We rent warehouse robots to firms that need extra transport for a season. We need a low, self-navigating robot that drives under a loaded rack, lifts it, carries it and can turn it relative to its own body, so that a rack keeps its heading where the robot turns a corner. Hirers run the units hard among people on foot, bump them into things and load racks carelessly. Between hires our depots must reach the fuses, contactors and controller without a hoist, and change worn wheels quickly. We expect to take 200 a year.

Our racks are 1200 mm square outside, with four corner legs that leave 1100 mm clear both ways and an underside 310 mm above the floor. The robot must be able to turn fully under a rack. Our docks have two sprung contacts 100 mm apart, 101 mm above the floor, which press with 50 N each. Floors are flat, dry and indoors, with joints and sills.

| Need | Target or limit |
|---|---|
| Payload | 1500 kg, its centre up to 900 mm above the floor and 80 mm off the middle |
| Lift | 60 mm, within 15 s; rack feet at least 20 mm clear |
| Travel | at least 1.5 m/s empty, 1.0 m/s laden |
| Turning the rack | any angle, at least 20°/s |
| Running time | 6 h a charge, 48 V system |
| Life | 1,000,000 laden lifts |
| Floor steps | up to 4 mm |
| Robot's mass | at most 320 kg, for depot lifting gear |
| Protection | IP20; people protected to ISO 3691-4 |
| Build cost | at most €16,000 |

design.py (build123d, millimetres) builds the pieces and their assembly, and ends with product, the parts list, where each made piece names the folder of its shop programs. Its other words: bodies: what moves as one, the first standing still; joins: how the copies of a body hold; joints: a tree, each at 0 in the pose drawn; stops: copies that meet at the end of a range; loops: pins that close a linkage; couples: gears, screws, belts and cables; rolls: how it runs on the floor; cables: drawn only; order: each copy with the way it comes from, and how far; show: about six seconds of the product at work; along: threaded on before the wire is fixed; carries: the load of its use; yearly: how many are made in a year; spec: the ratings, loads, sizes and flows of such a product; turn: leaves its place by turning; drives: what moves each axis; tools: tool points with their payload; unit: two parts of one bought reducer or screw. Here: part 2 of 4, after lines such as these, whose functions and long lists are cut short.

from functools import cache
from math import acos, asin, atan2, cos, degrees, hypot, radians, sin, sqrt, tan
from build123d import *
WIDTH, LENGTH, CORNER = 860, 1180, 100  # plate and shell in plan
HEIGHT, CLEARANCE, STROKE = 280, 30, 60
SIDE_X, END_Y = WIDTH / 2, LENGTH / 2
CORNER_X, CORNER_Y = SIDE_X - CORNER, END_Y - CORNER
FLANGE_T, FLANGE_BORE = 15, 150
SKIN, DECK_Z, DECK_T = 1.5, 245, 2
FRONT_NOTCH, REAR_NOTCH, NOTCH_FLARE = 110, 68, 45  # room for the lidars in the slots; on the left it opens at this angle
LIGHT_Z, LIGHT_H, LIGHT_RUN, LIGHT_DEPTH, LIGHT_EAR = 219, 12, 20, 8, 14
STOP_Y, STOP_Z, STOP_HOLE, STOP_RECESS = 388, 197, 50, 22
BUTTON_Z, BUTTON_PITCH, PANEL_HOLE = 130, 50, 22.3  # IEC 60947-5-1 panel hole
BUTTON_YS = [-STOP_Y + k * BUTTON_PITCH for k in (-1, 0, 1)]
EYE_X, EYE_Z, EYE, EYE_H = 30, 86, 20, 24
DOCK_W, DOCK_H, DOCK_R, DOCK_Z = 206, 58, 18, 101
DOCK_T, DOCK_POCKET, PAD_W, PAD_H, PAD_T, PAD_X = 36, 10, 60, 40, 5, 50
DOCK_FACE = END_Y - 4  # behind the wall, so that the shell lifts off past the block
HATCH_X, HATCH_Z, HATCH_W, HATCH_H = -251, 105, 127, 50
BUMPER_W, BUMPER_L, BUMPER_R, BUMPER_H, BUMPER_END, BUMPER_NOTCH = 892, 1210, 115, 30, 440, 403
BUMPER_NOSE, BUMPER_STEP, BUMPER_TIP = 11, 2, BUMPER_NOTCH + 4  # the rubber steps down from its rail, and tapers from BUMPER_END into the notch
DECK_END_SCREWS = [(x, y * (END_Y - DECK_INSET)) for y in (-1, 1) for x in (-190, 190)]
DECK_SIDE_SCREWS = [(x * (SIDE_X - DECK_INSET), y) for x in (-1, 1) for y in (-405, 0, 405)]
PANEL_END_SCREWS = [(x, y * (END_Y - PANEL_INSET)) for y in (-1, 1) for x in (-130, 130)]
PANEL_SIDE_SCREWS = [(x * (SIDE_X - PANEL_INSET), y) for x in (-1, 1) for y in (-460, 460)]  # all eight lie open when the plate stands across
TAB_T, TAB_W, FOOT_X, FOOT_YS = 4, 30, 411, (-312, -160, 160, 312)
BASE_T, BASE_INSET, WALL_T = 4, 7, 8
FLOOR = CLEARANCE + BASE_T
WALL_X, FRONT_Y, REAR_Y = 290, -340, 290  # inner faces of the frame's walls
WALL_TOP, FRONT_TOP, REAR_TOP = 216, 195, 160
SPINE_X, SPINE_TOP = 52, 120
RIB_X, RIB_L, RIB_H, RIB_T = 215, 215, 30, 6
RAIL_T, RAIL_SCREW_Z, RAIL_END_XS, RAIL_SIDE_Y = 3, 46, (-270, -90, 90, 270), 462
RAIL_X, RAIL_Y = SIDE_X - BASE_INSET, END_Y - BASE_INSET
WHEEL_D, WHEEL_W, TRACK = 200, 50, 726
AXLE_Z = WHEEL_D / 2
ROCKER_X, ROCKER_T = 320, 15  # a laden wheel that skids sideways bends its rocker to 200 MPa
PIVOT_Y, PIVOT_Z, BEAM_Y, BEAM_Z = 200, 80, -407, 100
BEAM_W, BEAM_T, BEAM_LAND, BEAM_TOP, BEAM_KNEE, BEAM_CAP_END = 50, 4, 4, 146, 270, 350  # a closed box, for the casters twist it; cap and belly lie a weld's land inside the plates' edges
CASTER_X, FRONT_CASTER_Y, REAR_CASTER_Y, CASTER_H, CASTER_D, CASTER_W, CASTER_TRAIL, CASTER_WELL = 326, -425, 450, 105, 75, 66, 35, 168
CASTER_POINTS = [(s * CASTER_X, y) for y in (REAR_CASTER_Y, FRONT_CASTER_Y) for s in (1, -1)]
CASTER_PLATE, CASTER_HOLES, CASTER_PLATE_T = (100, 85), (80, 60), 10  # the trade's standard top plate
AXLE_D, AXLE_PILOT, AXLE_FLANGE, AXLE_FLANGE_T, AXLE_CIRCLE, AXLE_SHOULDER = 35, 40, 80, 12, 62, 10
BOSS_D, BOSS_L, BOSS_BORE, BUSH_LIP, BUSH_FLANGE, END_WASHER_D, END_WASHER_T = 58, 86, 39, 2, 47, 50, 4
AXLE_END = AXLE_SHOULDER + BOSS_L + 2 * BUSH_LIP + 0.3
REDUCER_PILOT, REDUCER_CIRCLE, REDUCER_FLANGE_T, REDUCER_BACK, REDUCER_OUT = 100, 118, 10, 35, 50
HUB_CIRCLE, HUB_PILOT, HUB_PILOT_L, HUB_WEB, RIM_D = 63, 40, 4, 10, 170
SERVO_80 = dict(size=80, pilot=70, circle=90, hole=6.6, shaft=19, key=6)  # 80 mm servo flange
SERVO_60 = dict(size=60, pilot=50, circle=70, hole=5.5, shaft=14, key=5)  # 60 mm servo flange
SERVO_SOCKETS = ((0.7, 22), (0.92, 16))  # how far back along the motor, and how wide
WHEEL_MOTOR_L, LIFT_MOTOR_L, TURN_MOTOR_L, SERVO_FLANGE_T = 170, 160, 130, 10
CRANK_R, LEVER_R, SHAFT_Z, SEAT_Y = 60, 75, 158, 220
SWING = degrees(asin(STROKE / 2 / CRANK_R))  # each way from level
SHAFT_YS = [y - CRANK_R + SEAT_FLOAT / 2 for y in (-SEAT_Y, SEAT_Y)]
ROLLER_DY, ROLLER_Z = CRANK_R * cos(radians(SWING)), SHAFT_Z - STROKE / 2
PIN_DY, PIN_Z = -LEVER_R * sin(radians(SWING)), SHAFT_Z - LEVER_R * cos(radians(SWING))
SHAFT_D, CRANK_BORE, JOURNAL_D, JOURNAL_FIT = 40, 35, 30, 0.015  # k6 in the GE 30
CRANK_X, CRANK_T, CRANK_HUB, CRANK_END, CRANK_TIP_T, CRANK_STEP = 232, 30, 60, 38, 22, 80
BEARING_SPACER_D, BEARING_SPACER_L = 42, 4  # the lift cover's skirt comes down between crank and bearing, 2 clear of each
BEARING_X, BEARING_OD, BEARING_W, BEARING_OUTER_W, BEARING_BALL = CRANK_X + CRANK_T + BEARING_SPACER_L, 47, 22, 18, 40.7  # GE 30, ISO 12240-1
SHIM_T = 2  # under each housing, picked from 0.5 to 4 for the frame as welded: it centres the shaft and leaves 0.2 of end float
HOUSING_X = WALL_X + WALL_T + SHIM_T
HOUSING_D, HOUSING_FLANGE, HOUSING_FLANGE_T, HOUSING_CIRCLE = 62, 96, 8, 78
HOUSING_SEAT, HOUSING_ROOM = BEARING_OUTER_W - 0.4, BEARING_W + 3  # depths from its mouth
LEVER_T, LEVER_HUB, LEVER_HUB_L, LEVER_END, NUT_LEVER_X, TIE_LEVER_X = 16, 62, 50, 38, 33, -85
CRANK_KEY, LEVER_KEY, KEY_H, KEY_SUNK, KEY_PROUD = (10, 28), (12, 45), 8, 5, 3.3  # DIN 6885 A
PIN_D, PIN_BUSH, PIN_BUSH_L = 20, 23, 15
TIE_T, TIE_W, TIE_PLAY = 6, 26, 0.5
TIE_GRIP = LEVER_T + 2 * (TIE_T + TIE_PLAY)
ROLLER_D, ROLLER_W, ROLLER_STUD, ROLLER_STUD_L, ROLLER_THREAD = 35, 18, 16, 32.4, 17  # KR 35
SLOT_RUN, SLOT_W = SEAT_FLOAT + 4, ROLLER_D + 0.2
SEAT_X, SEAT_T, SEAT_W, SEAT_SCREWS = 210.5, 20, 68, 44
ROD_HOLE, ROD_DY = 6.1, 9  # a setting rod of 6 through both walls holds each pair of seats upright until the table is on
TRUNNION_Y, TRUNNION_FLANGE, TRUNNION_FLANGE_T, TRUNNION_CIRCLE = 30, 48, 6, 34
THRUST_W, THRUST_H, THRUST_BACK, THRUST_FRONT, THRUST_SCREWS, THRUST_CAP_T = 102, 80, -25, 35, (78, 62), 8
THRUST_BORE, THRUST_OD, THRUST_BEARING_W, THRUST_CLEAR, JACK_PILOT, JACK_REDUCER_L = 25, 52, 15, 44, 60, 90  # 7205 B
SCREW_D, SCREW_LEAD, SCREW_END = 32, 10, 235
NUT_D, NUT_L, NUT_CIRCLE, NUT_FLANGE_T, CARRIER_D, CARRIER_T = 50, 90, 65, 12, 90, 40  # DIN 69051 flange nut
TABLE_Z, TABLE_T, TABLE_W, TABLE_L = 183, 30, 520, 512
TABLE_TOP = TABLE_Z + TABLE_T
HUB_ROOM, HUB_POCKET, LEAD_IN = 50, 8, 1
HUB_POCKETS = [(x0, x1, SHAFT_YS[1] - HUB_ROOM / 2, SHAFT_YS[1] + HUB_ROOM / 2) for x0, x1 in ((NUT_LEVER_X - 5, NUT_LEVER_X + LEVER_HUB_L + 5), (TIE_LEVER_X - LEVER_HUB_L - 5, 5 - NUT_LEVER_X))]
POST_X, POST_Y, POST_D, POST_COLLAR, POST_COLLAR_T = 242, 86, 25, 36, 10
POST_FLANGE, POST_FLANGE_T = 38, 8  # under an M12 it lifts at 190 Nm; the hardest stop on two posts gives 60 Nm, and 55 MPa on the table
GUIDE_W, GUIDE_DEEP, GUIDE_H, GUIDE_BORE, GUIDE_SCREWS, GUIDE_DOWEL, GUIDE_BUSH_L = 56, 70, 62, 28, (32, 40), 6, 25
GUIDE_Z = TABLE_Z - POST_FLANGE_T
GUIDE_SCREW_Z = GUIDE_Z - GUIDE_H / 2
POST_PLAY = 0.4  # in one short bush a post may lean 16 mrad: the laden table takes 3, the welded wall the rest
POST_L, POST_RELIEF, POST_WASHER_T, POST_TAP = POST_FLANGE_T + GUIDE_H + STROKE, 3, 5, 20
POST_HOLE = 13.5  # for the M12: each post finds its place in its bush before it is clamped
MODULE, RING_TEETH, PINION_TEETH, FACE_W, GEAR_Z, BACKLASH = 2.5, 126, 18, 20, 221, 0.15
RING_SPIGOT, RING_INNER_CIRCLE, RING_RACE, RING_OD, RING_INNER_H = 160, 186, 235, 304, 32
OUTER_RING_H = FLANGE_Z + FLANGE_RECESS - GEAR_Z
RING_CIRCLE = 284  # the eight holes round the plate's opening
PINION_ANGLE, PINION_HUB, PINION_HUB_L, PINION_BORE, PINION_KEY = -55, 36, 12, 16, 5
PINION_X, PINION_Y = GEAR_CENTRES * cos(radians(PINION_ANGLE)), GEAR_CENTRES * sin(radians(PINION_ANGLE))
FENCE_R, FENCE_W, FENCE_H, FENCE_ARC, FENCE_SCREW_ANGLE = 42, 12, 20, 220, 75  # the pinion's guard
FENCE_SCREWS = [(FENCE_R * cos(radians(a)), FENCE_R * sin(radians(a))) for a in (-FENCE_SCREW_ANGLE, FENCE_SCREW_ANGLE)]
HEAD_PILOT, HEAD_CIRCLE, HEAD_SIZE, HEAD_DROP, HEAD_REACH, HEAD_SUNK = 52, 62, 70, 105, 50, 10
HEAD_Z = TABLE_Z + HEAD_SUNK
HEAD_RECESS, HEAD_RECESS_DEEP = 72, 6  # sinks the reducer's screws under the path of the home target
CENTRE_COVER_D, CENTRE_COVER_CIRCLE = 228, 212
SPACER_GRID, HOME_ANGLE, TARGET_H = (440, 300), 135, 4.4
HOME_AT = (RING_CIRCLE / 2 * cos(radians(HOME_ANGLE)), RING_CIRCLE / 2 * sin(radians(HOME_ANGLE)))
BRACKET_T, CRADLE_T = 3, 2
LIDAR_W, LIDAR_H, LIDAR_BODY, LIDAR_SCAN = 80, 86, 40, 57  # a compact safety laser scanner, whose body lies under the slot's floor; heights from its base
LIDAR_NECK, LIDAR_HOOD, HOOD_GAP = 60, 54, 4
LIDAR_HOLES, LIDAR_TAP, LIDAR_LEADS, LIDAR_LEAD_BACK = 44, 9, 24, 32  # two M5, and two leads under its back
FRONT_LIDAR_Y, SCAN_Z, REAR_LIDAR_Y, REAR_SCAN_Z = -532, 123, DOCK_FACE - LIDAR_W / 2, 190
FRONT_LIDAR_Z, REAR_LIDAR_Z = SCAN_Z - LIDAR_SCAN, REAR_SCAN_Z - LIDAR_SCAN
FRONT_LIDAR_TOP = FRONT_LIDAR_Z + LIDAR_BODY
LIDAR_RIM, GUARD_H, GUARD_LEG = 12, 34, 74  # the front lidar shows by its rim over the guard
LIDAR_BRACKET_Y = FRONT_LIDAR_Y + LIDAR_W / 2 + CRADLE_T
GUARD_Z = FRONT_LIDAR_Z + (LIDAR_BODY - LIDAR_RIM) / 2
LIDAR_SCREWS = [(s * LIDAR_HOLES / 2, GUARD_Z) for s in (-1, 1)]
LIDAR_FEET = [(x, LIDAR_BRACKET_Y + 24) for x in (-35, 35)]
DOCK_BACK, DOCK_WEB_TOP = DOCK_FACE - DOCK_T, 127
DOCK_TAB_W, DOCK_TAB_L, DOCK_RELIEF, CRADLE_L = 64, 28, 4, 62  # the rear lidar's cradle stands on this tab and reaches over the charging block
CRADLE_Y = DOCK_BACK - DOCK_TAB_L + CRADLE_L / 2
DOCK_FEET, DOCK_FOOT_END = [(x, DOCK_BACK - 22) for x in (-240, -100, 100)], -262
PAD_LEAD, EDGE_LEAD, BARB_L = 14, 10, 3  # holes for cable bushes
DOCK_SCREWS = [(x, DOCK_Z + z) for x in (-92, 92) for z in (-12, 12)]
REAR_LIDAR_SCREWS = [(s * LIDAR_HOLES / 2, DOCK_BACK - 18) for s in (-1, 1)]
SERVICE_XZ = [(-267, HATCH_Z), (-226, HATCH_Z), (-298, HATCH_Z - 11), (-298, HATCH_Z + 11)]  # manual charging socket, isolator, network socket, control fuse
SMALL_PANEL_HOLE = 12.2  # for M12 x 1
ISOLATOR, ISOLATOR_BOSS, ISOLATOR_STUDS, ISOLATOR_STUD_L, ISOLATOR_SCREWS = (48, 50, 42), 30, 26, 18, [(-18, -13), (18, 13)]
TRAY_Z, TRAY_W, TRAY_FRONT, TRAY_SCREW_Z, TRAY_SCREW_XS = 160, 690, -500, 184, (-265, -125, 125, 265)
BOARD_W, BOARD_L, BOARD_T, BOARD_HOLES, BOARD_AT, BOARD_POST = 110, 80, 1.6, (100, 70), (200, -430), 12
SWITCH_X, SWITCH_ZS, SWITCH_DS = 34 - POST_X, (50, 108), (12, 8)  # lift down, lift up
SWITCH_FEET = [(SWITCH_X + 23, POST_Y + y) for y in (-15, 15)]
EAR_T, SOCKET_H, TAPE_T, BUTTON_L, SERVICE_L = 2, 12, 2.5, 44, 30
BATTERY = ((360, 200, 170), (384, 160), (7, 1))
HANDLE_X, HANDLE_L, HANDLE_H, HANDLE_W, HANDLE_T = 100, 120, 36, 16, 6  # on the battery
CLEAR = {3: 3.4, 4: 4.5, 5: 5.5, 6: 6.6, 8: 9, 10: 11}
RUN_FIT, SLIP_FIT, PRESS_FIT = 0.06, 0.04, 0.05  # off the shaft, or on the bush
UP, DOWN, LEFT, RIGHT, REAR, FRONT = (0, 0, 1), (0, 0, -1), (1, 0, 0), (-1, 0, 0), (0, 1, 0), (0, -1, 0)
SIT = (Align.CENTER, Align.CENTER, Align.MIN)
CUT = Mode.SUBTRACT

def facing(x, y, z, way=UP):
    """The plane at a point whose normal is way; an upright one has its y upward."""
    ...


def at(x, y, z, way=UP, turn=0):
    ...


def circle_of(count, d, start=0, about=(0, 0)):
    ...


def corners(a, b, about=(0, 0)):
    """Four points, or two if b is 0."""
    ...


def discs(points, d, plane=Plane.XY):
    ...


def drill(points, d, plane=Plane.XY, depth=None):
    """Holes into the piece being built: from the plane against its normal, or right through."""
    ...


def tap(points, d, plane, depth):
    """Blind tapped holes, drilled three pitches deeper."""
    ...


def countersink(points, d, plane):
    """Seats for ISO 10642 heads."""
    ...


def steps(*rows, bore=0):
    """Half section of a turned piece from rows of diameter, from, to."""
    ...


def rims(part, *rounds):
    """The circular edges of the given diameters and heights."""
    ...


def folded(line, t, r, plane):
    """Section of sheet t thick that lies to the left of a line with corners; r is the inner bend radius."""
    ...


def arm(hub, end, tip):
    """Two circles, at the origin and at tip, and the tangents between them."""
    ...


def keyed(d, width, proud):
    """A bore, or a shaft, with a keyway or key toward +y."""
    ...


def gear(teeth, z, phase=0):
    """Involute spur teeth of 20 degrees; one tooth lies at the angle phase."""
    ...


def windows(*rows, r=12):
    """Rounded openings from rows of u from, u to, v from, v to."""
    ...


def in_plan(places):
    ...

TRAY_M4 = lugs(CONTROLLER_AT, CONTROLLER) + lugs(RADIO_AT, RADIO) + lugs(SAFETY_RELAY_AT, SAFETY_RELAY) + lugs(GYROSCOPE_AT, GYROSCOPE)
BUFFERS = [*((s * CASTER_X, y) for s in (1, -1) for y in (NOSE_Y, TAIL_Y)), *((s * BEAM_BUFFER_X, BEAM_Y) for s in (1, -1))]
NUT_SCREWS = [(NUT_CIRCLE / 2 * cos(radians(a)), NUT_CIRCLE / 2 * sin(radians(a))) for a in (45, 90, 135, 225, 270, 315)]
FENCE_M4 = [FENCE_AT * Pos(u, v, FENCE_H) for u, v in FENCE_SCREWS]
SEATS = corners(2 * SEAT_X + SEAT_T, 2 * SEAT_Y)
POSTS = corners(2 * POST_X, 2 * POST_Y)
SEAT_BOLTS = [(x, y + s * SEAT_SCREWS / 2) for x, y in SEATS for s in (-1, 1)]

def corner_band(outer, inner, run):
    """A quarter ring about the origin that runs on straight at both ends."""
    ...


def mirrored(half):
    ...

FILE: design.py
def make_lever():
    with BuildPart() as part:
        extrude(arm(LEVER_HUB, LEVER_END, (0, -LEVER_R)), amount=LEVER_HUB_L)
        revolve(steps((3 * LEVER_R, LEVER_T, LEVER_HUB_L), bore=LEVER_HUB + 4), mode=CUT)
        drill([(0, 0)], SHAFT_D)
        drill([(0, -LEVER_R)], PIN_BUSH)
        chamfer(rims(part, (SHAFT_D, 0), (SHAFT_D, LEVER_HUB_L), (PIN_BUSH, 0)), 0.5)
        extrude(keyed(SHAFT_D, LEVER_KEY[0], KEY_PROUD), amount=LEVER_HUB_L, mode=CUT)
        drill([(0, LEVER_HUB_L / 2)], 8, facing(0, LEVER_HUB / 2, 0, REAR), LEVER_HUB / 2)  # set screw on the key
    return part.part


def make_bearing_housing():
    """z = 0 is the face on the shim."""
    spigot, mouth = HOUSING_D - SLIP_FIT, BEARING_X + (BEARING_W - BEARING_OUTER_W) / 2 + 0.5 - HOUSING_X
    with BuildPart() as part:
        revolve(steps((spigot, mouth, 0), (HOUSING_FLANGE, 0, HOUSING_FLANGE_T)))
        drill([(0, 0)], BEARING_OD, facing(0, 0, mouth, DOWN), HOUSING_SEAT)
        drill([(0, 0)], BEARING_OD - 6, facing(0, 0, mouth, DOWN), HOUSING_ROOM)
        chamfer(rims(part, (spigot, mouth), (BEARING_OD, mouth), (HOUSING_FLANGE, HOUSING_FLANGE_T)), 1)
        drill(circle_of(4, HOUSING_CIRCLE, 45), CLEAR[8])
    return part.part


def make_bearing_spacer():
    """Between a crank and its bearing's inner ring."""
    with BuildPart() as part:
        revolve(steps((BEARING_SPACER_D, 0, BEARING_SPACER_L), bore=JOURNAL_D + 0.3))
    return part.part


def make_shim():
    with BuildPart() as part:
        revolve(steps((HOUSING_FLANGE, 0, SHIM_T), bore=HOUSING_D + 0.5))
        drill(circle_of(4, HOUSING_CIRCLE, 45), CLEAR[8])
    return part.part


def make_tie_bar():
    span = SHAFT_YS[1] - SHAFT_YS[0]
    with BuildPart() as part:
        with BuildSketch():
            Rectangle(span, TIE_W)
            with Locations(*corners(span, 0)):
                Circle(LEVER_END / 2)
            fillet(vertices(), 15)
        extrude(amount=TIE_T)
        drill(corners(span, 0), PIN_D)
    return part.part


def make_tie_pin():
    d, groove = PIN_D - RUN_FIT, TIE_GRIP + 0.2  # groove for a DIN 471 circlip
    with BuildPart() as part:
        revolve(steps((27, -4, 0), (d, 0, groove), (PIN_D - 1, groove, groove + 1.3), (d, groove + 1.3, groove + 4.5)))
        chamfer(rims(part, (d, groove + 4.5), (27, -4)), 1)
    return part.part


def make_trunnion():
    d, tip = PIN_D - RUN_FIT, -(WALL_T + 1 + PIN_BUSH_L + 1)
    with BuildPart() as part:
        revolve(steps((d, tip, 0), (TRUNNION_FLANGE, 0, TRUNNION_FLANGE_T)))
        chamfer(rims(part, (d, tip), (TRUNNION_FLANGE, TRUNNION_FLANGE_T)), 1)
        drill(circle_of(3, TRUNNION_CIRCLE, -90), CLEAR[6])
    return part.part


def make_thrust_housing():
    """The screw's axis is z, the trunnions' x."""
    with BuildPart() as part:
        with Locations((0, 0, THRUST_BACK)):
            Box(THRUST_W, THRUST_H, THRUST_FRONT - THRUST_BACK, align=SIT)
        chamfer(part.edges().filter_by(Axis.Z), 4)
        drill([(0, 0)], THRUST_CLEAR)
        drill([(0, 0)], THRUST_OD, Plane.XY.offset(THRUST_FRONT), 2 * THRUST_BEARING_W)
        drill([(0, 0)], JACK_PILOT, facing(0, 0, THRUST_BACK, DOWN), 4)
        chamfer(rims(part, (THRUST_OD, THRUST_FRONT), (JACK_PILOT, THRUST_BACK)), 0.5)
        drill(corners(*THRUST_SCREWS), CLEAR[6])
        for s in (1, -1):
            drill([(0, 0)], PIN_BUSH, facing(s * THRUST_W / 2, 0, 0, (s, 0, 0)), PIN_BUSH_L + 3)
    return part.part


def make_thrust_cap():
    with BuildPart() as part:
        with BuildSketch():
            RectangleRounded(THRUST_W - 4, THRUST_H, 6)
        extrude(amount=THRUST_CAP_T)
        drill([(0, 0)], THRUST_CLEAR)
        drill(corners(*THRUST_SCREWS), CLEAR[6])
    return part.part


def make_nut_carrier():
    """Its journals lie along x, the ball nut's bore along z."""
    d, cheek, tip = PIN_D - RUN_FIT, NUT_LEVER_X - 0.3, NUT_LEVER_X + LEVER_T + 1
    with BuildPart() as part:
        Cylinder(CARRIER_D / 2, 2 * cheek, rotation=(0, 90, 0))
        Cylinder(d / 2, 2 * tip, rotation=(0, 90, 0))
        chamfer([e for e in part.edges().filter_by(GeomType.CIRCLE) if abs(e.arc_center.X) > tip - 0.01], 1)
        Box(2 * tip, CARRIER_D, CARRIER_T, mode=Mode.INTERSECT)
        drill([(0, 0)], NUT_D)
        chamfer(rims(part, (NUT_D, -CARRIER_T / 2)), 0.5)
        tap(NUT_SCREWS, 8, facing(0, 0, -CARRIER_T / 2, DOWN), 16)
    return part.part


def seat_outline(top):
    with BuildSketch() as sketch:
        with Locations((0, top)):
            Rectangle(SEAT_W, top + 31, align=(Align.CENTER, Align.MAX))
        fillet(vertices().group_by(Axis.Y)[0], 28)
    return sketch.sketch


def make_lift_seat():
    """The roller's slot is at the origin, the table on +y."""
    top = TABLE_Z - ROLLER_Z
    with BuildPart() as part:
        with BuildSketch():
            add(seat_outline(top))
            SlotCenterToCenter(SLOT_RUN, SLOT_W, mode=CUT)
        extrude(amount=SEAT_T / 2, both=True)
        tap(corners(SEAT_SCREWS, 0), 10, facing(0, top, 0, REAR), 19)
        drill([(0, 0)], 8, facing(0, top, 0, REAR), 12)  # dowel
        drill([(ROD_DY, SHAFT_Z - ROLLER_Z)], ROD_HOLE)
    return part.part


def make_guide_block():
    """The post's axis is z, the wall at +x; the post's flange lands on z = 0."""
    wall, middle = WALL_X - POST_X, (0, GUIDE_SCREW_Z - GUIDE_Z)
    with BuildPart() as part:
        with BuildSketch():
            with Locations((wall, 0)):
                Rectangle(GUIDE_DEEP, GUIDE_W, align=(Align.MAX, Align.CENTER))
            chamfer(vertices().group_by(Axis.X)[0], 10)
            Circle(GUIDE_BORE / 2, mode=CUT)
        extrude(amount=-GUIDE_H)
        chamfer(rims(part, (GUIDE_BORE, 0), (GUIDE_BORE, -GUIDE_H)), 0.5)
        tap(corners(*GUIDE_SCREWS, middle), 8, facing(wall, 0, 0, LEFT), 16)
        drill(corners(GUIDE_SCREWS[0], 0, middle), GUIDE_DOWEL, facing(wall, 0, 0, LEFT), 10)
    return part.part


def make_guide_post():
    """The table stands on its flange, at z = 0."""
    d = POST_D - POST_PLAY
    with BuildPart() as part:
        revolve(steps((d, -POST_L, -POST_FLANGE_T), (POST_FLANGE, -POST_FLANGE_T, 0)))
        with BuildSketch(Plane.XZ):
            with Locations((d / 2, -POST_FLANGE_T - POST_RELIEF / 2)):
                Circle(POST_RELIEF / 2)  # grinding relief
        revolve(mode=CUT)
        chamfer(rims(part, (POST_FLANGE, 0), (d, -POST_L)), 1)
        tap([(0, 0)], 12, Plane.XY, POST_TAP)
        tap([(0, 0)], 10, facing(0, 0, -POST_L, DOWN), POST_TAP)
    return part.part


def make_post_collar():
    """Screwed under a post once that is in its guide, it ends the stroke."""
    with BuildPart() as part:
        Cylinder(POST_COLLAR / 2, POST_COLLAR_T, align=SIT)
        countersink([(0, 0)], 10, Plane.XY.offset(POST_COLLAR_T))
    return part.part


def make_lift_table():
    """Notches and pockets clear the hubs on the rear shaft; the turn reducer is let in from below, and its screws from above."""
    top = Plane.XY.offset(TABLE_T)
    with BuildPart() as part:
        with BuildSketch():
            RectangleRounded(TABLE_W, TABLE_L, 14)
            with Locations((0, -600), (0, 600)):
                Circle(390, mode=CUT)
            with Locations((-300, 0), (300, 0)):
                Circle(75, mode=CUT)
            with Locations(*corners(TABLE_W, 2 * SHAFT_YS[1])):
                RectangleRounded(TABLE_W - 2 * (CRANK_X - 3), HUB_ROOM, 10, mode=CUT)
            fillet([v for v in vertices() if abs(v.Y) > TABLE_L / 2 - 1 and abs(v.X) < 200 or abs(v.X) > TABLE_W / 2 - 1 and abs(v.Y) < 200], 8)
        extrude(amount=TABLE_T)
        extrude(windows(*HUB_POCKETS, r=10), amount=HUB_POCKET, mode=CUT)
        extrude(discs([(PINION_X, PINION_Y)], HEAD_SIZE + 1), amount=HEAD_SUNK, mode=CUT)
        drill([(PINION_X, PINION_Y)], HEAD_RECESS, top, HEAD_RECESS_DEEP)
        drill([(0, 0)], RING_SPIGOT)
        drill([(PINION_X, PINION_Y)], HEAD_PILOT)
        chamfer(rims(part, (RING_SPIGOT, TABLE_T), (HEAD_PILOT, HEAD_SUNK)), 0.5)
        drill(SEATS, 8)
        drill(POSTS, POST_HOLE)
        chamfer(rims(part, (8, 0), (POST_HOLE, 0)), LEAD_IN)
        drill(circle_of(8, RING_INNER_CIRCLE, 22.5) + [HOME_AT], 8)
        drill(circle_of(4, HEAD_CIRCLE, 45, (PINION_X, PINION_Y)), CLEAR[5])
        drill(SEAT_BOLTS, CLEAR[10])
        tap(corners(*SPACER_GRID), 5, top, 13)
        tap(in_plan(FENCE_M4), 4, top, 13)
    return part.part


def make_pinion():
    with BuildPart() as part:
        extrude(gear(PINION_TEETH, 0), amount=FACE_W, dir=UP)
        extrude(discs([(0, 0)], PINION_HUB), amount=-PINION_HUB_L)
        extrude(keyed(PINION_BORE, PINION_KEY, 2.3), amount=FACE_W, both=True, mode=CUT)
        drill([(0, -PINION_HUB_L / 2)], 5, facing(0, PINION_HUB / 2, 0, REAR), PINION_HUB / 2)  # set screw on the key
    return part.part


def make_pinion_guard():
    """A horseshoe between table and lift cover; it keeps fingers out of the mesh and the grease in."""
    with BuildPart() as part:
        with BuildSketch():
            SlotArc(CenterArc((0, 0), FENCE_R, -FENCE_ARC / 2, FENCE_ARC), FENCE_W)
        extrude(amount=FENCE_H)
        drill(FENCE_SCREWS, CLEAR[4])
    return part.part


# ---------------------------------------------------------------- brackets and board
def make_lidar_bracket():
    line = [(0, FRONT_LIDAR_TOP - FLOOR), (0, 0), (34, 0)]
    with BuildPart() as part:
        extrude(folded(line, BRACKET_T, BRACKET_T, Plane.YZ), amount=FRONT_NOTCH / 2 - 2, both=True)
        drill([(x, y - LIDAR_BRACKET_Y) for x, y in LIDAR_FEET], CLEAR[4])
        drill([(x, z - FLOOR) for x, z in LIDAR_SCREWS], CLEAR[5], Plane.XZ)
    return part.part


def cheeks(across, leg):
    """Section of a U round a lidar's body."""
    half = across / 2 + CRADLE_T
    return folded([(half, leg), (half, 0), (-half, 0), (-half, leg)], CRADLE_T, CRADLE_T, Plane.XZ)


def make_lidar_guard():
    with BuildPart() as part:
        extrude(cheeks(LIDAR_W, GUARD_LEG), amount=GUARD_H / 2, both=True)
        drill([(x, z - GUARD_Z) for x, z in LIDAR_SCREWS], CLEAR[5])
    return part.part


def make_lidar_cradle():
    with BuildPart() as part:
        extrude(cheeks(LIDAR_W, LIDAR_BODY - 4), amount=CRADLE_L / 2, both=True)
        drill([(x, y - CRADLE_Y) for x, y in REAR_LIDAR_SCREWS], CLEAR[5])
    return part.part


def make_dock_bracket():
    """Carries charging block, rear lidar and what lies behind the hatch; z = 0 is the floor, y = 0 its rear face."""
    top, left, right = REAR_LIDAR_Z - CRADLE_T - FLOOR, DOCK_W / 2 + 10, HATCH_X - HATCH_W / 2
    root = top - 3 * BRACKET_T
    with BuildPart() as part:
        extrude(folded([(-32, 0), (0, 0), (0, DOCK_WEB_TOP - FLOOR)], BRACKET_T, BRACKET_T, Plane.YZ.offset(right)), amount=left - right, dir=LEFT)
        with Locations((0, 0, root), (0, 0, 0)):
            Box(DOCK_TAB_W + 2 * DOCK_RELIEF, 80, 10, align=SIT, mode=CUT)  # the tab's bend reliefs, and a way for the driver to the lidar's screws
        extrude(folded([(0, root), (0, top), (-DOCK_TAB_L, top)], BRACKET_T, BRACKET_T, Plane.YZ), amount=DOCK_TAB_W / 2, both=True)
        with Locations((right, 0, 0)):
            Box(2 * (DOCK_FOOT_END - right), 80, 10, align=SIT, mode=CUT)  # the rear caster swivels past here
        drill([(x, y - DOCK_BACK) for x, y in DOCK_FEET], CLEAR[5])  # wide, to centre the block in its opening
        drill([(x, y - DOCK_BACK) for x, y in REAR_LIDAR_SCREWS], CLEAR[5])
        drill([(x, z - FLOOR) for x, z in DOCK_SCREWS], CLEAR[5], Plane.XZ)
        drill(corners(2 * PAD_X, 0, (0, DOCK_Z - FLOOR)), PAD_LEAD, Plane.XZ)
        for (x, z), d in zip(SERVICE_XZ, (PANEL_HOLE, ISOLATOR_BOSS + 1, SMALL_PANEL_HOLE, SMALL_PANEL_HOLE)):
            drill([(x, z - FLOOR)], d, Plane.XZ)
        drill([(SERVICE_XZ[1][0] - u, HATCH_Z + v - FLOOR) for u, v in ISOLATOR_SCREWS], CLEAR[4], Plane.XZ)
    return part.part


def make_switch_bracket():
    line = [(0, SWITCH_ZS[1] + 12 - FLOOR), (0, 0), (32, 0)]
    with BuildPart() as part:
        extrude(folded(line, BRACKET_T, BRACKET_T, Plane.XZ), amount=23, both=True)
        drill([(x - SWITCH_X, y - POST_Y) for x, y in SWITCH_FEET], CLEAR[4])
        for z, d in zip(SWITCH_ZS, SWITCH_DS):
            drill([(0, z - FLOOR)], d, Plane.YZ)
    return part.part


def make_tray():
    """Drawn in the robot's x and y; z = 0 is its underside."""
    wall = FRONT_Y - WALL_T
    with BuildPart() as part:
        extrude(folded([(TRAY_FRONT, 20), (TRAY_FRONT, 0), (wall, 0), (wall, FRONT_TOP - TRAY_Z)], BRACKET_T, BRACKET_T, Plane.YZ), amount=TRAY_W / 2, both=True)
        drill([(x, TRAY_SCREW_Z - TRAY_Z) for x in TRAY_SCREW_XS], CLEAR[5], facing(0, wall - BRACKET_T, 0, FRONT), BRACKET_T)
        drill(in_plan(TRAY_M4), 5.4)  # clinch nuts
        drill(corners(*BOARD_HOLES, BOARD_AT), 4.2)  # clinch standoffs
    return part.part


def make_board():
    """The 24 V distribution and lamp board, bare."""
    with BuildPart() as part:
        with BuildSketch():
            Rectangle(BOARD_W, BOARD_L)
        extrude(amount=BOARD_T)
        drill(corners(*BOARD_HOLES), 3.2)
    return part.part


# ---------------------------------------------------------------- standard parts
def socket(across_flats, top, depth):
    with BuildSketch(Plane.XY.offset(top)) as sketch:
        RegularPolygon(across_flats / 2, 6, major_radius=False)
    extrude(sketch.sketch, amount=-depth, mode=CUT)


@cache
def cap_screw(d, length):
    head, key = {3: (5.5, 2.5), 4: (7, 3), 5: (8.5, 4), 6: (10, 5), 8: (13, 6), 10: (16, 8), 12: (18, 10)}[d]  # ISO 4762
    with BuildPart() as part:
        revolve(steps((d, -length, 0), (head, 0, d)))
        chamfer(rims(part, (head, d), (d, -length)), d / 10)
        socket(key, d, 0.55 * d)
    return part.part


@cache
def button_screw(d, length):
    head, key = {3: (5.7, 2), 4: (7.6, 2.5), 5: (9.5, 3), 8: (14, 5)}[d]  # ISO 7380
    with BuildPart() as part:
        with BuildSketch(Plane.XZ):
            with BuildLine():
                Polyline((0.4 * head / 2, 0.55 * d), (0, 0.55 * d), (0, -length), (d / 2, -length), (d / 2, 0), (head / 2, 0), (head / 2, 0.08 * d))
                RadiusArc((head / 2, 0.08 * d), (0.4 * head / 2, 0.55 * d), -head / 2)
            make_face()
        revolve()
        socket(key, 0.55 * d, 0.35 * d)
    return part.part


def make_washer_screw():
    """M4 x 8 with a captive lock washer, which bears at z = 0."""
    with BuildPart() as part:
        revolve(steps((9, 0, 1)))
        with Locations((0, 0, 1)):
            add(button_screw(4, 8))
    return part.part


@cache
def flat_screw(d, length):
    with BuildPart() as part:  # ISO 10642
        with BuildSketch(Plane.XZ):
            Polygon((0, 0), (0, -length), (d / 2, -length), (d / 2, -0.62 * d), (1.12 * d, 0), align=None)
        revolve()
        socket({4: 2.5, 10: 6}[d], 0, 0.44 * d)
    return part.part


@cache
def set_screw(d, length):
    with BuildPart() as part:  # ISO 4026
        revolve(steps((d, -length, 0)))
        chamfer(rims(part, (d, -length)), 0.6)
        socket(d / 2, 0, 0.39 * length)
    return part.part

@cache
def nut(d, across_flats, height):
    with BuildPart() as part:
        with BuildSketch():
            RegularPolygon(across_flats / 2, 6, major_radius=False)
            Circle(d / 2, mode=CUT)
        extrude(amount=height)
    return part.part


def make_nyloc():
    with BuildPart() as part:  # ISO 7040, M6
        add(nut(6, 10, 5.2))
        revolve(steps((9, 5.2, 7), bore=6))
    return part.part


def snap_bush(hole, sheet):
    """Its flange lies on z = 0; four barbed fingers catch behind the sheet."""
    body, behind, tip, bore = hole / 2 - 0.05, -sheet - 0.1, -sheet - BARB_L + 0.4, hole / 2 - 1.2
    with BuildPart() as part:
        with BuildSketch(Plane.XZ):
            Polygon((bore, 1.5), (bore, tip), (body - 0.4, tip), (hole / 2 + 0.4, behind), (body, behind), (body, 0), (hole / 2 + 1.5, 0), (hole / 2 + 1.5, 1.5), align=None)
        revolve()
        with Locations((0, 0, tip)), PolarLocations(bore, 4):
            Box(4, 1.5, -tip, align=SIT, mode=CUT)
    return part.part


@cache
def dowel(d, length):
    with BuildPart() as part:  # ISO 2338 m6
        revolve(steps((d + 0.01, 0, length)))
        chamfer(part.edges().filter_by(GeomType.CIRCLE), d / 10)
    return part.part


@cache
def turned(*rows, bore=0):
    """Bushes, washers, dowels, bearing rings and the like."""
    with BuildPart() as part:
        revolve(steps(*rows, bore=bore))
    return part.part


@cache
def bearing_ring(bore, outside, width, outer):
    race = bore + 0.32 * (outside - bore)
    with BuildPart() as part:
        revolve(steps((outside, 0, width), bore=race + 0.1) if outer else steps((race, 0, width), bore=bore))
        chamfer(rims(part, *[(outside if outer else bore, z) for z in (0, width)]), 0.6)
        if outer:
            for z in (0, width - 0.6):
                revolve(steps((outside - 0.32 * (outside - bore), z, z + 0.6)), mode=CUT)
    return part.part


@cache
def spherical_ring(outer):
    """A ring of the GE 30, about its middle."""
    with BuildPart() as part:
        if outer:
            Cylinder(BEARING_OD / 2, BEARING_OUTER_W)
            Sphere(BEARING_BALL / 2 + 0.03, mode=CUT)
        else:
            Sphere(BEARING_BALL / 2)
            revolve(steps((BEARING_OD, -BEARING_W / 2, BEARING_W / 2), bore=JOURNAL_D), mode=Mode.INTERSECT)
        d, width = (BEARING_OD, BEARING_OUTER_W) if outer else (JOURNAL_D, BEARING_W)
        chamfer(rims(part, (d, -width / 2), (d, width / 2)), 0.6)
    return part.part


@cache
def key(width, length):
    with BuildPart() as part:  # DIN 6885 A
        with BuildSketch(facing(0, 0, 0, REAR)):
            SlotOverall(length, width - 0.02, rotation=90)
        extrude(amount=KEY_H)
    return part.part


def make_circlip():
    with BuildPart() as part:  # DIN 471, 20 x 1.2
        with BuildSketch():
            with Locations((0, -0.6)):
                Circle(11.6)
            with Locations((0, 11)):
                RectangleRounded(10, 5, 1.5)
            Circle((PIN_D - 1) / 2, mode=CUT)
            Rectangle(2, 15, align=(Align.CENTER, Align.MIN), mode=CUT)
        extrude(amount=1.2)
    return part.part


def make_spacer():
    height = DECK_Z - DECK_T - TABLE_TOP
    with BuildPart() as part:
        add(nut(5, 8, height))
        revolve(steps((5, -10, height - 10)))
    return part.part


# ---------------------------------------------------------------- bought drives
def servo_case(length, size, pilot, circle, hole, shaft, key):
    """Stator, brake and encoder housings, with their two sockets toward +y; the flange face is z = 0."""
    corner = (size / sqrt(2) - circle / 2 + hole) * sqrt(2)
    with BuildPart() as part:
        with BuildSketch():
            RectangleRounded(size, size, 4)
        extrude(amount=-SERVO_FLANGE_T)
        extrude(discs([(0, 0)], pilot - SLIP_FIT), amount=3)
        for z0, z1, less in ((SERVO_FLANGE_T, 0.58 * length, 0), (0.58 * length, 0.6 * length, 3), (0.6 * length, 0.84 * length, 0), (0.84 * length, length, 8)):
            with BuildSketch(Plane.XY.offset(-z0)):
                Rectangle(size - less, size - less)
                chamfer(vertices(), corner - less / 4)
            extrude(amount=z0 - z1)
        for along, across in SERVO_SOCKETS:
            with Locations((0, size / 2 + 4, -along * length)):
                Box(across, 22, across)
        drill(circle_of(4, circle, 45), hole, Plane.XY, SERVO_FLANGE_T)
        revolve(steps((shaft + 0.1, -0.9 * length, -0.55 * length - 1), (size / 2 + 1, -0.55 * length - 1, -19), (shaft + 0.1, -19, 3)), mode=CUT)
    return part.part


def servo_rotor(length, size, pilot, circle, hole, shaft, key):
    with BuildPart() as part:
        revolve(steps((shaft, -0.9 * length + 0.1, -0.55 * length), (size / 2, -0.55 * length, -20), (shaft, -20, 30)))
        extrude(keyed(shaft, key, 2).moved(Pos(0, 0, 8)), amount=22)
    return part.part


def input_hub(length, shaft, key, **_):
    """A reducer's sun gear with the hub that takes the motor's keyed shaft; z = 0 is the motor's flange."""
    with BuildPart() as part:
        revolve(steps((shaft + 11, 5, 34), (14, 34, length)))
        extrude(keyed(shaft + 0.02, key + 0.02, 2.2), amount=30, mode=CUT)
    return part.part


def motor_seat(plane, length, size, pilot, circle, hole, shaft, key):
    """Cuts a servo's pilot, tapped holes and the room of the input hub into a reducer; the plane faces the motor."""
    drill([(0, 0)], pilot, plane, 4)
    drill([(0, 0)], shaft + 11.1, plane, 34.1)
    drill([(0, 0)], 14.1, plane, length + 1)
    drill(circle_of(4, circle, 45), round(hole - 0.6), plane, 13)


def make_wheel_reducer():
    """z = 0 is the rocker's inner face."""
    with BuildPart() as part:
        revolve(steps((REDUCER_CIRCLE + 17, -REDUCER_FLANGE_T, 0), (REDUCER_PILOT - SLIP_FIT, 0, 42)))
        chamfer(rims(part, (REDUCER_PILOT - SLIP_FIT, 42)), 1)
        with BuildSketch(Plane.XY.offset(-REDUCER_BACK)):
            RectangleRounded(SERVO_80["size"], SERVO_80["size"], 4)
        extrude(amount=REDUCER_BACK - REDUCER_FLANGE_T)
        drill(circle_of(6, REDUCER_CIRCLE), CLEAR[8])
        revolve(steps((84.1, 9.9, 22.1), (76.1, 22.1, 42)), mode=CUT)
        motor_seat(facing(0, 0, -REDUCER_BACK, DOWN), 44, **SERVO_80)
    return part.part


def make_wheel_carrier():
    with BuildPart() as part:
        revolve(steps((84, 10, 22), (76, 22, 42.5), (82, 42.5, REDUCER_OUT), (HUB_PILOT - SLIP_FIT, REDUCER_OUT, REDUCER_OUT + HUB_PILOT_L)))
        chamfer(rims(part, (HUB_PILOT - SLIP_FIT, REDUCER_OUT + HUB_PILOT_L)), 0.5)
        revolve(steps((14.5, 10, 26)), mode=CUT)
        drill(circle_of(6, HUB_CIRCLE), 8, Plane.XY.offset(REDUCER_OUT), 18)
    return part.part


def make_wheel_hub():
    web = ROCKER_X + REDUCER_OUT - TRACK / 2
    with BuildPart() as part:
        revolve(steps((RIM_D, -WHEEL_W / 2, WHEEL_W / 2), bore=RIM_D - 14))
        revolve(steps((RIM_D - 10, web, web + HUB_WEB), bore=HUB_PILOT))
        drill(circle_of(6, HUB_CIRCLE), CLEAR[8])
        drill(circle_of(6, 120, 30), 24)
    return part.part


def make_tyre():
    with BuildPart() as part:
        revolve(steps((WHEEL_D, -WHEEL_W / 2, WHEEL_W / 2), bore=RIM_D))
        fillet(rims(part, (WHEEL_D, -WHEEL_W / 2), (WHEEL_D, WHEEL_W / 2)), 3)
    return part.part


def make_caster_plate():
    """z = 0 is its top; the king pin holds the fork."""
    with BuildPart() as part:
        with BuildSketch():
            RectangleRounded(*CASTER_PLATE, 10)
        extrude(amount=-CASTER_PLATE_T)
        revolve(steps((44, -21, -16), (30, -16, -10)))
        drill(corners(*CASTER_HOLES), CLEAR[8])
    return part.part


def make_caster_fork():
    axle = CASTER_D / 2 - CASTER_H
    with BuildPart() as part:
        revolve(steps((74, -26, -10.05)))
        with BuildSketch(Plane.YZ):
            Polygon((-32, -25), (CASTER_TRAIL - 13, axle - 8), (CASTER_TRAIL + 15, axle), (34, -25), align=None)
            with Locations((CASTER_TRAIL, axle)):
                Circle(16)
        extrude(amount=7, both=True)
        drill([(CASTER_TRAIL, axle)], 15.1, Plane.YZ)
        revolve(steps((44.1, -21.1, -15.9), (30.1, -15.9, -10)), mode=CUT)
    return part.part


def make_caster_wheels():
    side = CASTER_W / 2
    with BuildPart() as part:
        revolve(steps((CASTER_D, -side, -7.5), (15, -7.5, 7.5), (CASTER_D, 7.5, side)))
        fillet(rims(part, *[(CASTER_D, z) for z in (-side, -7.5, 7.5, side)]), 3)
        for z in (-side, side - 3):
            revolve(steps((56, z, z + 3), bore=24), mode=CUT)
    return part.part


def make_jack_reducer():
    """z = 0 is the face on the thrust housing."""
    size = SERVO_80["size"]
    with BuildPart() as part:
        revolve(steps((size - 4, -JACK_REDUCER_L, 0), (JACK_PILOT - SLIP_FIT, 0, 3)))
        for z, across, long in ((0, THRUST_W - 10, 16), (26 - JACK_REDUCER_L, size, 26)):
            with BuildSketch(Plane.XY.offset(z)):
                RectangleRounded(across, size, 4)
            extrude(amount=-long)
        drill(corners(*THRUST_SCREWS), 6, Plane.XY, 16)
        revolve(steps((56.1, -42.1, -29.9), (32.1, -29.9, 3)), mode=CUT)
        motor_seat(facing(0, 0, -JACK_REDUCER_L, DOWN), 47, **SERVO_80)
    return part.part


def make_jack_carrier():
    with BuildPart() as part:
        revolve(steps((56, -42, -30), (32, -30, 2)))
        revolve(steps((14.5, -42, -30.5)), mode=CUT)
        extrude(keyed(18.02, 6.02, 2.2).moved(Pos(0, 0, -27)), amount=30, mode=CUT)
    return part.part


def make_ball_screw():
    """Its end is machined for two 7205 B, a KMK5 nut and the reducer's keyed bore; z = 0 is the trunnions' axis."""
    with BuildPart() as part:
        revolve(steps((18, THRUST_BACK - 27, -4), (THRUST_BORE, -4, THRUST_FRONT), (SCREW_D, THRUST_FRONT, SCREW_END)))
        chamfer(rims(part, (SCREW_D, SCREW_END)), 2)
        extrude(keyed(18, 6, 2).moved(Pos(0, 0, THRUST_BACK - 27)), amount=25)
    return part.part


def make_ball_nut():
    with BuildPart() as part:
        revolve(steps((80, -NUT_FLANGE_T, 0), (NUT_D - SLIP_FIT, 0, NUT_L - NUT_FLANGE_T), bore=SCREW_D + 0.06))
        Box(62, 100, 2 * NUT_L, mode=Mode.INTERSECT)
        drill(NUT_SCREWS, CLEAR[8])
    return part.part


def make_lock_nut():
    with BuildPart() as part:
        revolve(steps((38, 0, 9), bore=THRUST_BORE))
        with PolarLocations(19, 4):
            Box(4, 5, 18, mode=CUT)
    return part.part


def make_gearhead():
    """Right-angle planetary gearhead: output along z, the flange at z = 0, the motor toward +x."""
    with BuildPart() as part:
        revolve(steps((HEAD_SIZE - 0.6, -HEAD_DROP + 20, 0), (HEAD_PILOT - SLIP_FIT, 0, 3)))
        with Locations((0, 0, -HEAD_DROP)):
            Box(HEAD_SIZE, HEAD_SIZE, HEAD_SIZE)
        with BuildSketch(facing(0, 0, -HEAD_DROP, LEFT)):
            RectangleRounded(SERVO_60["size"], SERVO_60["size"], 4)
        extrude(amount=HEAD_REACH)
        drill(circle_of(4, HEAD_CIRCLE, 45), 5, Plane.XY, 13)
        revolve(steps((18, -HEAD_DROP - 10, 12 - HEAD_DROP), (14.1, 12 - HEAD_DROP, -60.1), (44.1, -60.1, -11.9), (20.1, -11.9, 3)), mode=CUT)
        motor_seat(facing(HEAD_REACH, 0, -HEAD_DROP, LEFT), HEAD_REACH + 5, **SERVO_60)
    return part.part


def make_gearhead_shaft():
    shoulder, tip = GEAR_Z - PINION_HUB_L - HEAD_Z, GEAR_Z + FACE_W - HEAD_Z - 1
    with BuildPart() as part:
        revolve(steps((14, 8 - HEAD_DROP, -60), (44, -60, -12), (20, -12, shoulder), (PINION_BORE - 0.02, shoulder, tip)))
        extrude(keyed(PINION_BORE - 0.02, PINION_KEY - 0.02, 2.01).moved(Pos(0, 0, shoulder + 1)), amount=28)
    return part.part


def make_inner_ring():
    """The fixed ring of the slewing bearing."""
    ball = GEAR_Z - TABLE_TOP + 8
    with BuildPart() as part:
        revolve(steps((RING_SPIGOT - 0.1, -4, 0), (RING_RACE - 1, 0, ball), (RING_RACE + 10, ball, ball + 10), (RING_RACE - 1, ball + 10, RING_INNER_H), bore=FLANGE_BORE))
        chamfer(rims(part, (RING_SPIGOT - 0.1, -4)), 1)
        with Locations((0, 0, RING_INNER_H)), Locations(*circle_of(8, RING_INNER_CIRCLE, 22.5)):
            CounterBoreHole(CLEAR[8] / 2, 7.5, 9)
        drill(circle_of(4, CENTRE_COVER_CIRCLE), 4, Plane.XY.offset(RING_INNER_H), 9)
    return part.part


def make_outer_ring():
    top = OUTER_RING_H
    with BuildPart() as part:
        extrude(gear(RING_TEETH, 0, PINION_ANGLE + 180 / RING_TEETH), amount=FACE_W, dir=UP)
        revolve(steps((RING_OD, FACE_W, top)))
        chamfer(rims(part, (RING_OD, top)), 0.5)
        revolve(steps((RING_RACE, 0, 7.95), (RING_RACE + 10.1, 7.95, 18.05), (RING_RACE, 18.05, top)), mode=CUT)
        drill(circle_of(8, RING_CIRCLE), 8)
    return part.part


# ---------------------------------------------------------------- bought electrics
def make_bumper():
    """A safety edge on its own rail, bent to the corners, with tapered end caps."""
    flank, tip = BUMPER_W / 2, BUMPER_W / 2 - BUMPER_NOSE
    with BuildPart() as part:
        with BuildSketch(Plane.XY.offset(CLEARANCE + BUMPER_STEP)):
            RectangleRounded(BUMPER_W, BUMPER_L, BUMPER_R)
            with Locations((0, BUMPER_END)):
                Rectangle(LENGTH, 2 * LENGTH, align=(Align.CENTER, Align.MAX), mode=CUT)
            Polygon(*mirrored([(tip - BUMPER_NOSE, 2 * BUMPER_TIP - BUMPER_END), (flank, BUMPER_END)]), align=None)
        extrude(amount=BUMPER_H - 2 * BUMPER_STEP)
        fillet(part.edges().filter_by(Plane.XY), 6)
        with BuildSketch(Plane.XY.offset(CLEARANCE)):
            RectangleRounded(BUMPER_W - 2 * BUMPER_NOSE, BUMPER_L - 2 * BUMPER_NOSE, BUMPER_R - BUMPER_NOSE)
        extrude(amount=BUMPER_H)
        fillet([e for e in part.edges().filter_by(Plane.XY) if abs(abs(e.center().Z - CLEARANCE - BUMPER_H / 2) - BUMPER_H / 2) < 0.01], 1.5)
        with BuildSketch():
            RectangleRounded(2 * RAIL_X, 2 * RAIL_Y, CORNER - BASE_INSET)
            with Locations((0, BUMPER_TIP)):
                Rectangle(LENGTH, 2 * LENGTH, align=(Align.CENTER, Align.MAX))
        extrude(amount=HEIGHT, mode=CUT)
        drill([(x, RAIL_SCREW_Z) for x in RAIL_END_XS], 5, facing(0, RAIL_Y, 0, FRONT), 9)
        drill([(0, RAIL_SCREW_Z)], EDGE_LEAD + 2, facing(0, RAIL_Y, 0, FRONT), BARB_L)  # its lead's outlet
        for s in (1, -1):
            drill([(0, 0)], 5, facing(s * RAIL_X, RAIL_SIDE_Y, RAIL_SCREW_Z, (-s, 0, 0)), 9)
    return part.part


def make_led_tape():
    with BuildPart() as part:
        extrude(corner_band(CORNER - LIGHT_DEPTH - 0.05, CORNER - LIGHT_DEPTH - TAPE_T, LIGHT_RUN), amount=5, both=True)
    return part.part


def make_stop_button():
    """z = 0 is the panel's face."""
    with BuildPart() as part:
        revolve(steps((20, -BUTTON_L, -16), (22, -16, 0), (30, 0, 8), (22, 8, 15), (44, 15, 26), (30, 26, 32)))
        fillet(rims(part, (44, 26)), 4)
        fillet(rims(part, (30, 32)), 2)
        revolve(steps((19, 31, 32)), mode=CUT)
    return part.part


def make_push_button():
    with BuildPart() as part:
        revolve(steps((20, -BUTTON_L, -16), (22, -16, 0), (30, 0, 2)))
        fillet(rims(part, (30, 2)), 1.2)
    return part.part


def make_charging_socket():
    with BuildPart() as part:
        revolve(steps((22, -SERVICE_L, 0), (28, 0, 22)))
        drill([(0, 0)], 19, Plane.XY.offset(22), 12)
    return part.part


def make_network_socket():
    with BuildPart() as part:
        revolve(steps((12, -SERVICE_L, 0), (17, 0, 22)))
        drill([(0, 0)], 11, Plane.XY.offset(22), 12)
    return part.part


def make_fuse_holder():
    """Its cap unscrews with the fuse in it."""
    with BuildPart() as part:
        revolve(steps((12, -SERVICE_L, 0), (17, 0, 4), (14, 4, 22)))
        with Locations((0, 0, 22)):
            Box(14, 1.5, 4, mode=CUT)
    return part.part


def make_isolator():
    """z = 0 is the panel's face; the two M8 studs and their lugs lie under boots."""
    across, along, high = ISOLATOR
    with BuildPart() as part:
        with BuildSketch(Plane.XY.offset(-BRACKET_T)):
            RectangleRounded(across, along, 5)
        extrude(amount=-high)
        extrude(discs(corners(ISOLATOR_STUDS, 0), 18, Plane.XY.offset(-BRACKET_T - high)), amount=-ISOLATOR_STUD_L)
        revolve(steps((ISOLATOR_BOSS, -BRACKET_T, 14)))
        with Locations((0, 0, 14)):
            Box(8, 28, 14, align=SIT)
        drill(ISOLATOR_SCREWS, 4, Plane.XY.offset(-BRACKET_T), 10)
    return part.part


def make_eye():
    """Its lens stands over the emitter's slit."""
    with BuildPart() as part:
        with BuildSketch():
            RectangleRounded(EYE + 8, EYE_H + 8, 3)
        extrude(amount=-14)
        with BuildSketch():
            RectangleRounded(EYE - 0.6, EYE_H - 0.6, 3.7)
        extrude(amount=SKIN)
        with BuildSketch(Plane.XY.offset(SKIN)):
            with Locations((0, 3)):
                Circle(7.5)
                Circle(5.5, mode=CUT)
            with Locations((0, -8)):
                RectangleRounded(14, 4, 1)
        extrude(amount=-3 - SKIN, mode=CUT)
    return part.part


def make_antenna():
    with BuildPart() as part:
        Box(22, 110, 3, align=SIT)
    return part.part


def lidar_body():
    """z = 0 is its base."""
    with BuildPart() as part:
        for across, high in ((LIDAR_W, LIDAR_BODY - LIDAR_RIM), (LIDAR_NECK, LIDAR_BODY)):
            with BuildSketch():
                RectangleRounded(across, across, 5)
            extrude(amount=high)
    return part.part


def make_front_lidar():
    with BuildPart() as part:
        add(lidar_body())
        drill([(x, z - FRONT_LIDAR_Z) for x, z in LIDAR_SCREWS], 5, facing(0, LIDAR_W / 2, 0, REAR), LIDAR_TAP)
    return part.part


def make_rear_lidar():
    with BuildPart() as part:
        add(lidar_body())
        drill([(x, REAR_LIDAR_Y - y) for x, y in REAR_LIDAR_SCREWS], 5, facing(0, 0, 0, DOWN), LIDAR_TAP)
    return part.part


def lidar_head():
    r = LIDAR_HOOD / 2
    with BuildPart() as part:
        with BuildSketch(Plane.XY.offset(LIDAR_BODY)):
            RectangleRounded(LIDAR_NECK - 3, LIDAR_NECK - 3, 3)
        extrude(amount=1)
        with BuildSketch(Plane.XZ):
            Polygon((0, LIDAR_BODY), (r - 1, LIDAR_BODY), (r - 1, LIDAR_BODY + 3), (r - 5, LIDAR_BODY + 4), (r, LIDAR_H - 3), (r, LIDAR_H), (0, LIDAR_H), align=None)
        revolve()
    return part.part


@cache
def boxed(box, hole=CLEAR[4], fins=0):
    """A bought box on a plate with two lugs, its keyed sockets on top"""
    (across, along, high), pattern, (count, rows) = box
    with BuildPart() as part:
        with BuildSketch():
            RectangleRounded(pattern[0] + 2 * hole + 2, along, 3)
        extrude(amount=EAR_T)
        with BuildSketch():
            RectangleRounded(across, along, 3)
        extrude(amount=high)
        drill(corners(*pattern), hole)
        if fins:
            with Locations((0, along / 4 * (rows == 1), high)), GridLocations(across / (fins + 1), 0, fins, 1):
                Box(4, along / 2 if rows == 1 else along / 3, 12, mode=CUT)
        with Locations(*socket_places(box)):
            Box(SOCKET_H, SOCKET_H, SOCKET_H)
    return part.part


def socket_places(box):
    (across, along, high), pattern, (count, rows) = box
    return [((k + 0.5) * across / count - across / 2, (row + 0.5) * along / max(rows, 2) - along / 2, high + SOCKET_H / 2) for row in range(rows) for k in range(count)]


def make_battery():
    """Two bow handles lift it out."""
    high = BATTERY[0][2]
    bow = [(HANDLE_L / 2, high), (HANDLE_L / 2, high + HANDLE_H), (-HANDLE_L / 2, high + HANDLE_H), (-HANDLE_L / 2, high)]
    with BuildPart() as part:
        add(boxed(BATTERY, CLEAR[6]))
        for x in (-HANDLE_X, HANDLE_X):
            extrude(folded(bow, HANDLE_T, HANDLE_T, Plane.XZ).moved(Pos(x, 0, 0)), amount=HANDLE_W / 2, both=True)
    return part.part


def make_track_roller():
    """z = 0 is the crank's inner face."""
    collar, lip, plain = 27.6, 0.8, ROLLER_STUD_L - ROLLER_THREAD
    return turned((collar, -ROLLER_W - 2 * lip, -ROLLER_W - lip), (ROLLER_D, -ROLLER_W - lip, -lip), (collar, -lip, 0), (ROLLER_STUD - 0.02, 0, plain), (ROLLER_STUD, plain, ROLLER_STUD_L))


# ---------------------------------------------------------------- where every copy stands
def on(frames, points, z, flip=False):
    """Places at points of each frame; a flipped one points down the frame's z."""
    return [f * Pos(u, v, z) * Rot(0, 180 * flip, 0) for f in frames for u, v in points]


HERE, MIDDLE, HANDS = [Location()], [(0, 0)], ((1, LEFT), (-1, RIGHT))
DRIVES = [at(s * ROCKER_X, 0, AXLE_Z, way) for s, way in HANDS]
WHEEL_MOTORS = on(DRIVES, MIDDLE, -REDUCER_BACK)
PIVOTS = [*(at(s * WALL_X, PIVOT_Y, PIVOT_Z, way) for s, way in HANDS), at(0, FRONT_Y, BEAM_Z, FRONT)]
CASTERS = [at(x, y, CASTER_H) for x, y in CASTER_POINTS]
SHAFTS = [at(0, y, SHAFT_Z, LEFT, -SWING) for y in SHAFT_YS]
SHAFT_ENDS = [f * Rot(180 * flip, 0, 0) for f in SHAFTS for flip in (0, 1)]
LEVERS = [*on(SHAFTS, MIDDLE, TIE_LEVER_X, True), *on(SHAFTS[1:], MIDDLE, NUT_LEVER_X), *on(SHAFTS[1:], MIDDLE, -NUT_LEVER_X, True)]
HOUSINGS = [at(s * HOUSING_X, y, SHAFT_Z, way) for y in SHAFT_YS for s, way in HANDS]
TIE_X = TIE_LEVER_X - LEVER_T - TIE_PLAY - TIE_T
TIE_PINS = [at(TIE_X, y + PIN_DY, PIN_Z, LEFT) for y in SHAFT_YS]
JACK = [at(0, TRUNNION_Y, PIN_Z, REAR)]
LIFT_MOTOR = on(JACK, MIDDLE, THRUST_BACK - JACK_REDUCER_L)
CARRIER = [at(0, SHAFT_YS[1] + PIN_DY, PIN_Z, REAR)]
TRUNNIONS = [at(s * (SPINE_X + WALL_T), TRUNNION_Y, PIN_Z, way) for s, way in HANDS]
GUIDES = [at(x, y, GUIDE_Z, turn=180 * (x < 0)) for x, y in POSTS]
POST_FEET = on(GUIDES, MIDDLE, POST_FLANGE_T - POST_L, True)
GUIDE_FACES = [at((WALL_X + WALL_T) * x / POST_X, y, GUIDE_SCREW_Z, (x / POST_X, 0, 0)) for x, y in POSTS]
PINION = at(PINION_X, PINION_Y, GEAR_Z, turn=PINION_ANGLE + 180)
TURN_MOTOR = [at(PINION_X + HEAD_REACH, PINION_Y, HEAD_Z - HEAD_DROP, RIGHT)]
ENDS = [Rot(0, 0, 180), Location()]
STOPS = [at(s * (SIDE_X - STOP_RECESS), y, STOP_Z, way) for y in (-STOP_Y, STOP_Y) for s, way in HANDS]
BUTTONS = [at(SIDE_X, y, BUTTON_Z, LEFT) for y in BUTTON_YS]
LIGHTS = [at(x * CORNER_X, y * CORNER_Y, LIGHT_Z, turn=90 * k) for k, (x, y) in enumerate(((1, 1), (-1, 1), (-1, -1), (1, -1)))]
HATCH = [at(HATCH_X, END_Y - SKIN, HATCH_Z, REAR)]
PADS = [at(x, DOCK_FACE - DOCK_POCKET, DOCK_Z, REAR) for x in (PAD_X, -PAD_X)]
SERVICE = [at(x, DOCK_BACK, z, REAR) for x, z in SERVICE_XZ]
FRONT_LIDAR_AT, REAR_LIDAR_AT = [at(0, FRONT_LIDAR_Y, FRONT_LIDAR_Z)], [at(0, REAR_LIDAR_Y, REAR_LIDAR_Z)]
SENSOR_L, SAFETY_SWITCH_L, SENSOR_GAP = 40, 50, 1  # half their range; set by thread and nut
SENSORS = [*(at(-POST_X + POST_COLLAR / 2 + SENSOR_GAP, POST_Y, z, RIGHT) for z in SWITCH_ZS), at(*HOME_AT, GEAR_Z - TARGET_H - SENSOR_GAP)]
DECK_SCREWS, PANEL_SCREWS = DECK_END_SCREWS + DECK_SIDE_SCREWS, PANEL_END_SCREWS + PANEL_SIDE_SCREWS
RING_SCREW_Z, BOARD_Z = TABLE_TOP + RING_INNER_H - 9, TRAY_Z + BOARD_POST


def tabs_at(end_screws, side_screws):
    z = DECK_Z - DECK_T - TAB_T
    return [*(at(x, y, z, turn=90 if y > 0 else -90) for x, y in end_screws), *(at(x, y, z, turn=180 * (x < 0)) for x, y in side_screws)]


PLACES = {
    "Side wall": [at(x, 0, 0, LEFT) for x in (WALL_X, -WALL_X - WALL_T)],
    "Spine": [at(x, 0, 0, LEFT) for x in (SPINE_X, -SPINE_X - WALL_T)],
    "Rib": [at(x, y, FLOOR, way) for y, way in ((FRONT_Y - WALL_T, RIGHT), (REAR_Y + WALL_T, LEFT)) for x in (RIB_X, -RIB_X)],
    "Bumper screw": [e * p for e in ENDS for p in (*(at(x, RAIL_Y - RAIL_T, RAIL_SCREW_Z, FRONT) for x in RAIL_END_XS), *(at(-s * (RAIL_X - RAIL_T), RAIL_SIDE_Y, RAIL_SCREW_Z, way) for s, way in HANDS))],
    "Buffer": on(HERE, BUFFERS, FLOOR),
    "Axle screw": on(PIVOTS, circle_of(4, AXLE_CIRCLE, 45), -AXLE_FLANGE_T, True),
    "Pivot boss": on(PIVOTS, MIDDLE, AXLE_SHOULDER + BUSH_LIP),
    "Pivot bush": [p for f in PIVOTS for p in (*on([f], MIDDLE, AXLE_SHOULDER + BUSH_LIP), *on([f], MIDDLE, AXLE_SHOULDER + BUSH_LIP + BOSS_L, True))],
    "End washer": on(PIVOTS, MIDDLE, AXLE_END),
    "End screw": on(PIVOTS, MIDDLE, AXLE_END + END_WASHER_T),
    "Rocker plate": [at(x, 0, 0, LEFT) for x in (ROCKER_X, -ROCKER_X - ROCKER_T)],
    "Beam plate": [at(0, BEAM_Y + s * (BEAM_W - BEAM_T) / 2, 0, FRONT) for s in (1, -1)],
    "Caster wheels": [f * at(0, CASTER_TRAIL, CASTER_D / 2 - CASTER_H, LEFT) for f in CASTERS],
    "Caster screw": on(CASTERS, corners(*CASTER_HOLES), -CASTER_PLATE_T, True),
    "Reducer screw": on(DRIVES, circle_of(6, REDUCER_CIRCLE), -REDUCER_FLANGE_T, True),
    "Motor screw": on(WHEEL_MOTORS + LIFT_MOTOR, circle_of(4, SERVO_80["circle"], 45), -SERVO_FLANGE_T, True),
    "Wheel hub": on(DRIVES, MIDDLE, TRACK / 2 - ROCKER_X),
    "Wheel screw": on(DRIVES, circle_of(6, HUB_CIRCLE), REDUCER_OUT + HUB_WEB),
    "Crank": on(SHAFT_ENDS, MIDDLE, CRANK_X),
    "Crank key": [f * Pos(0, CRANK_BORE / 2 - KEY_SUNK, s * (CRANK_X + CRANK_T / 2)) for f in SHAFTS for s in (1, -1)],
    "Lever key": on(LEVERS, [(0, SHAFT_D / 2 - KEY_SUNK)], LEVER_HUB_L / 2),
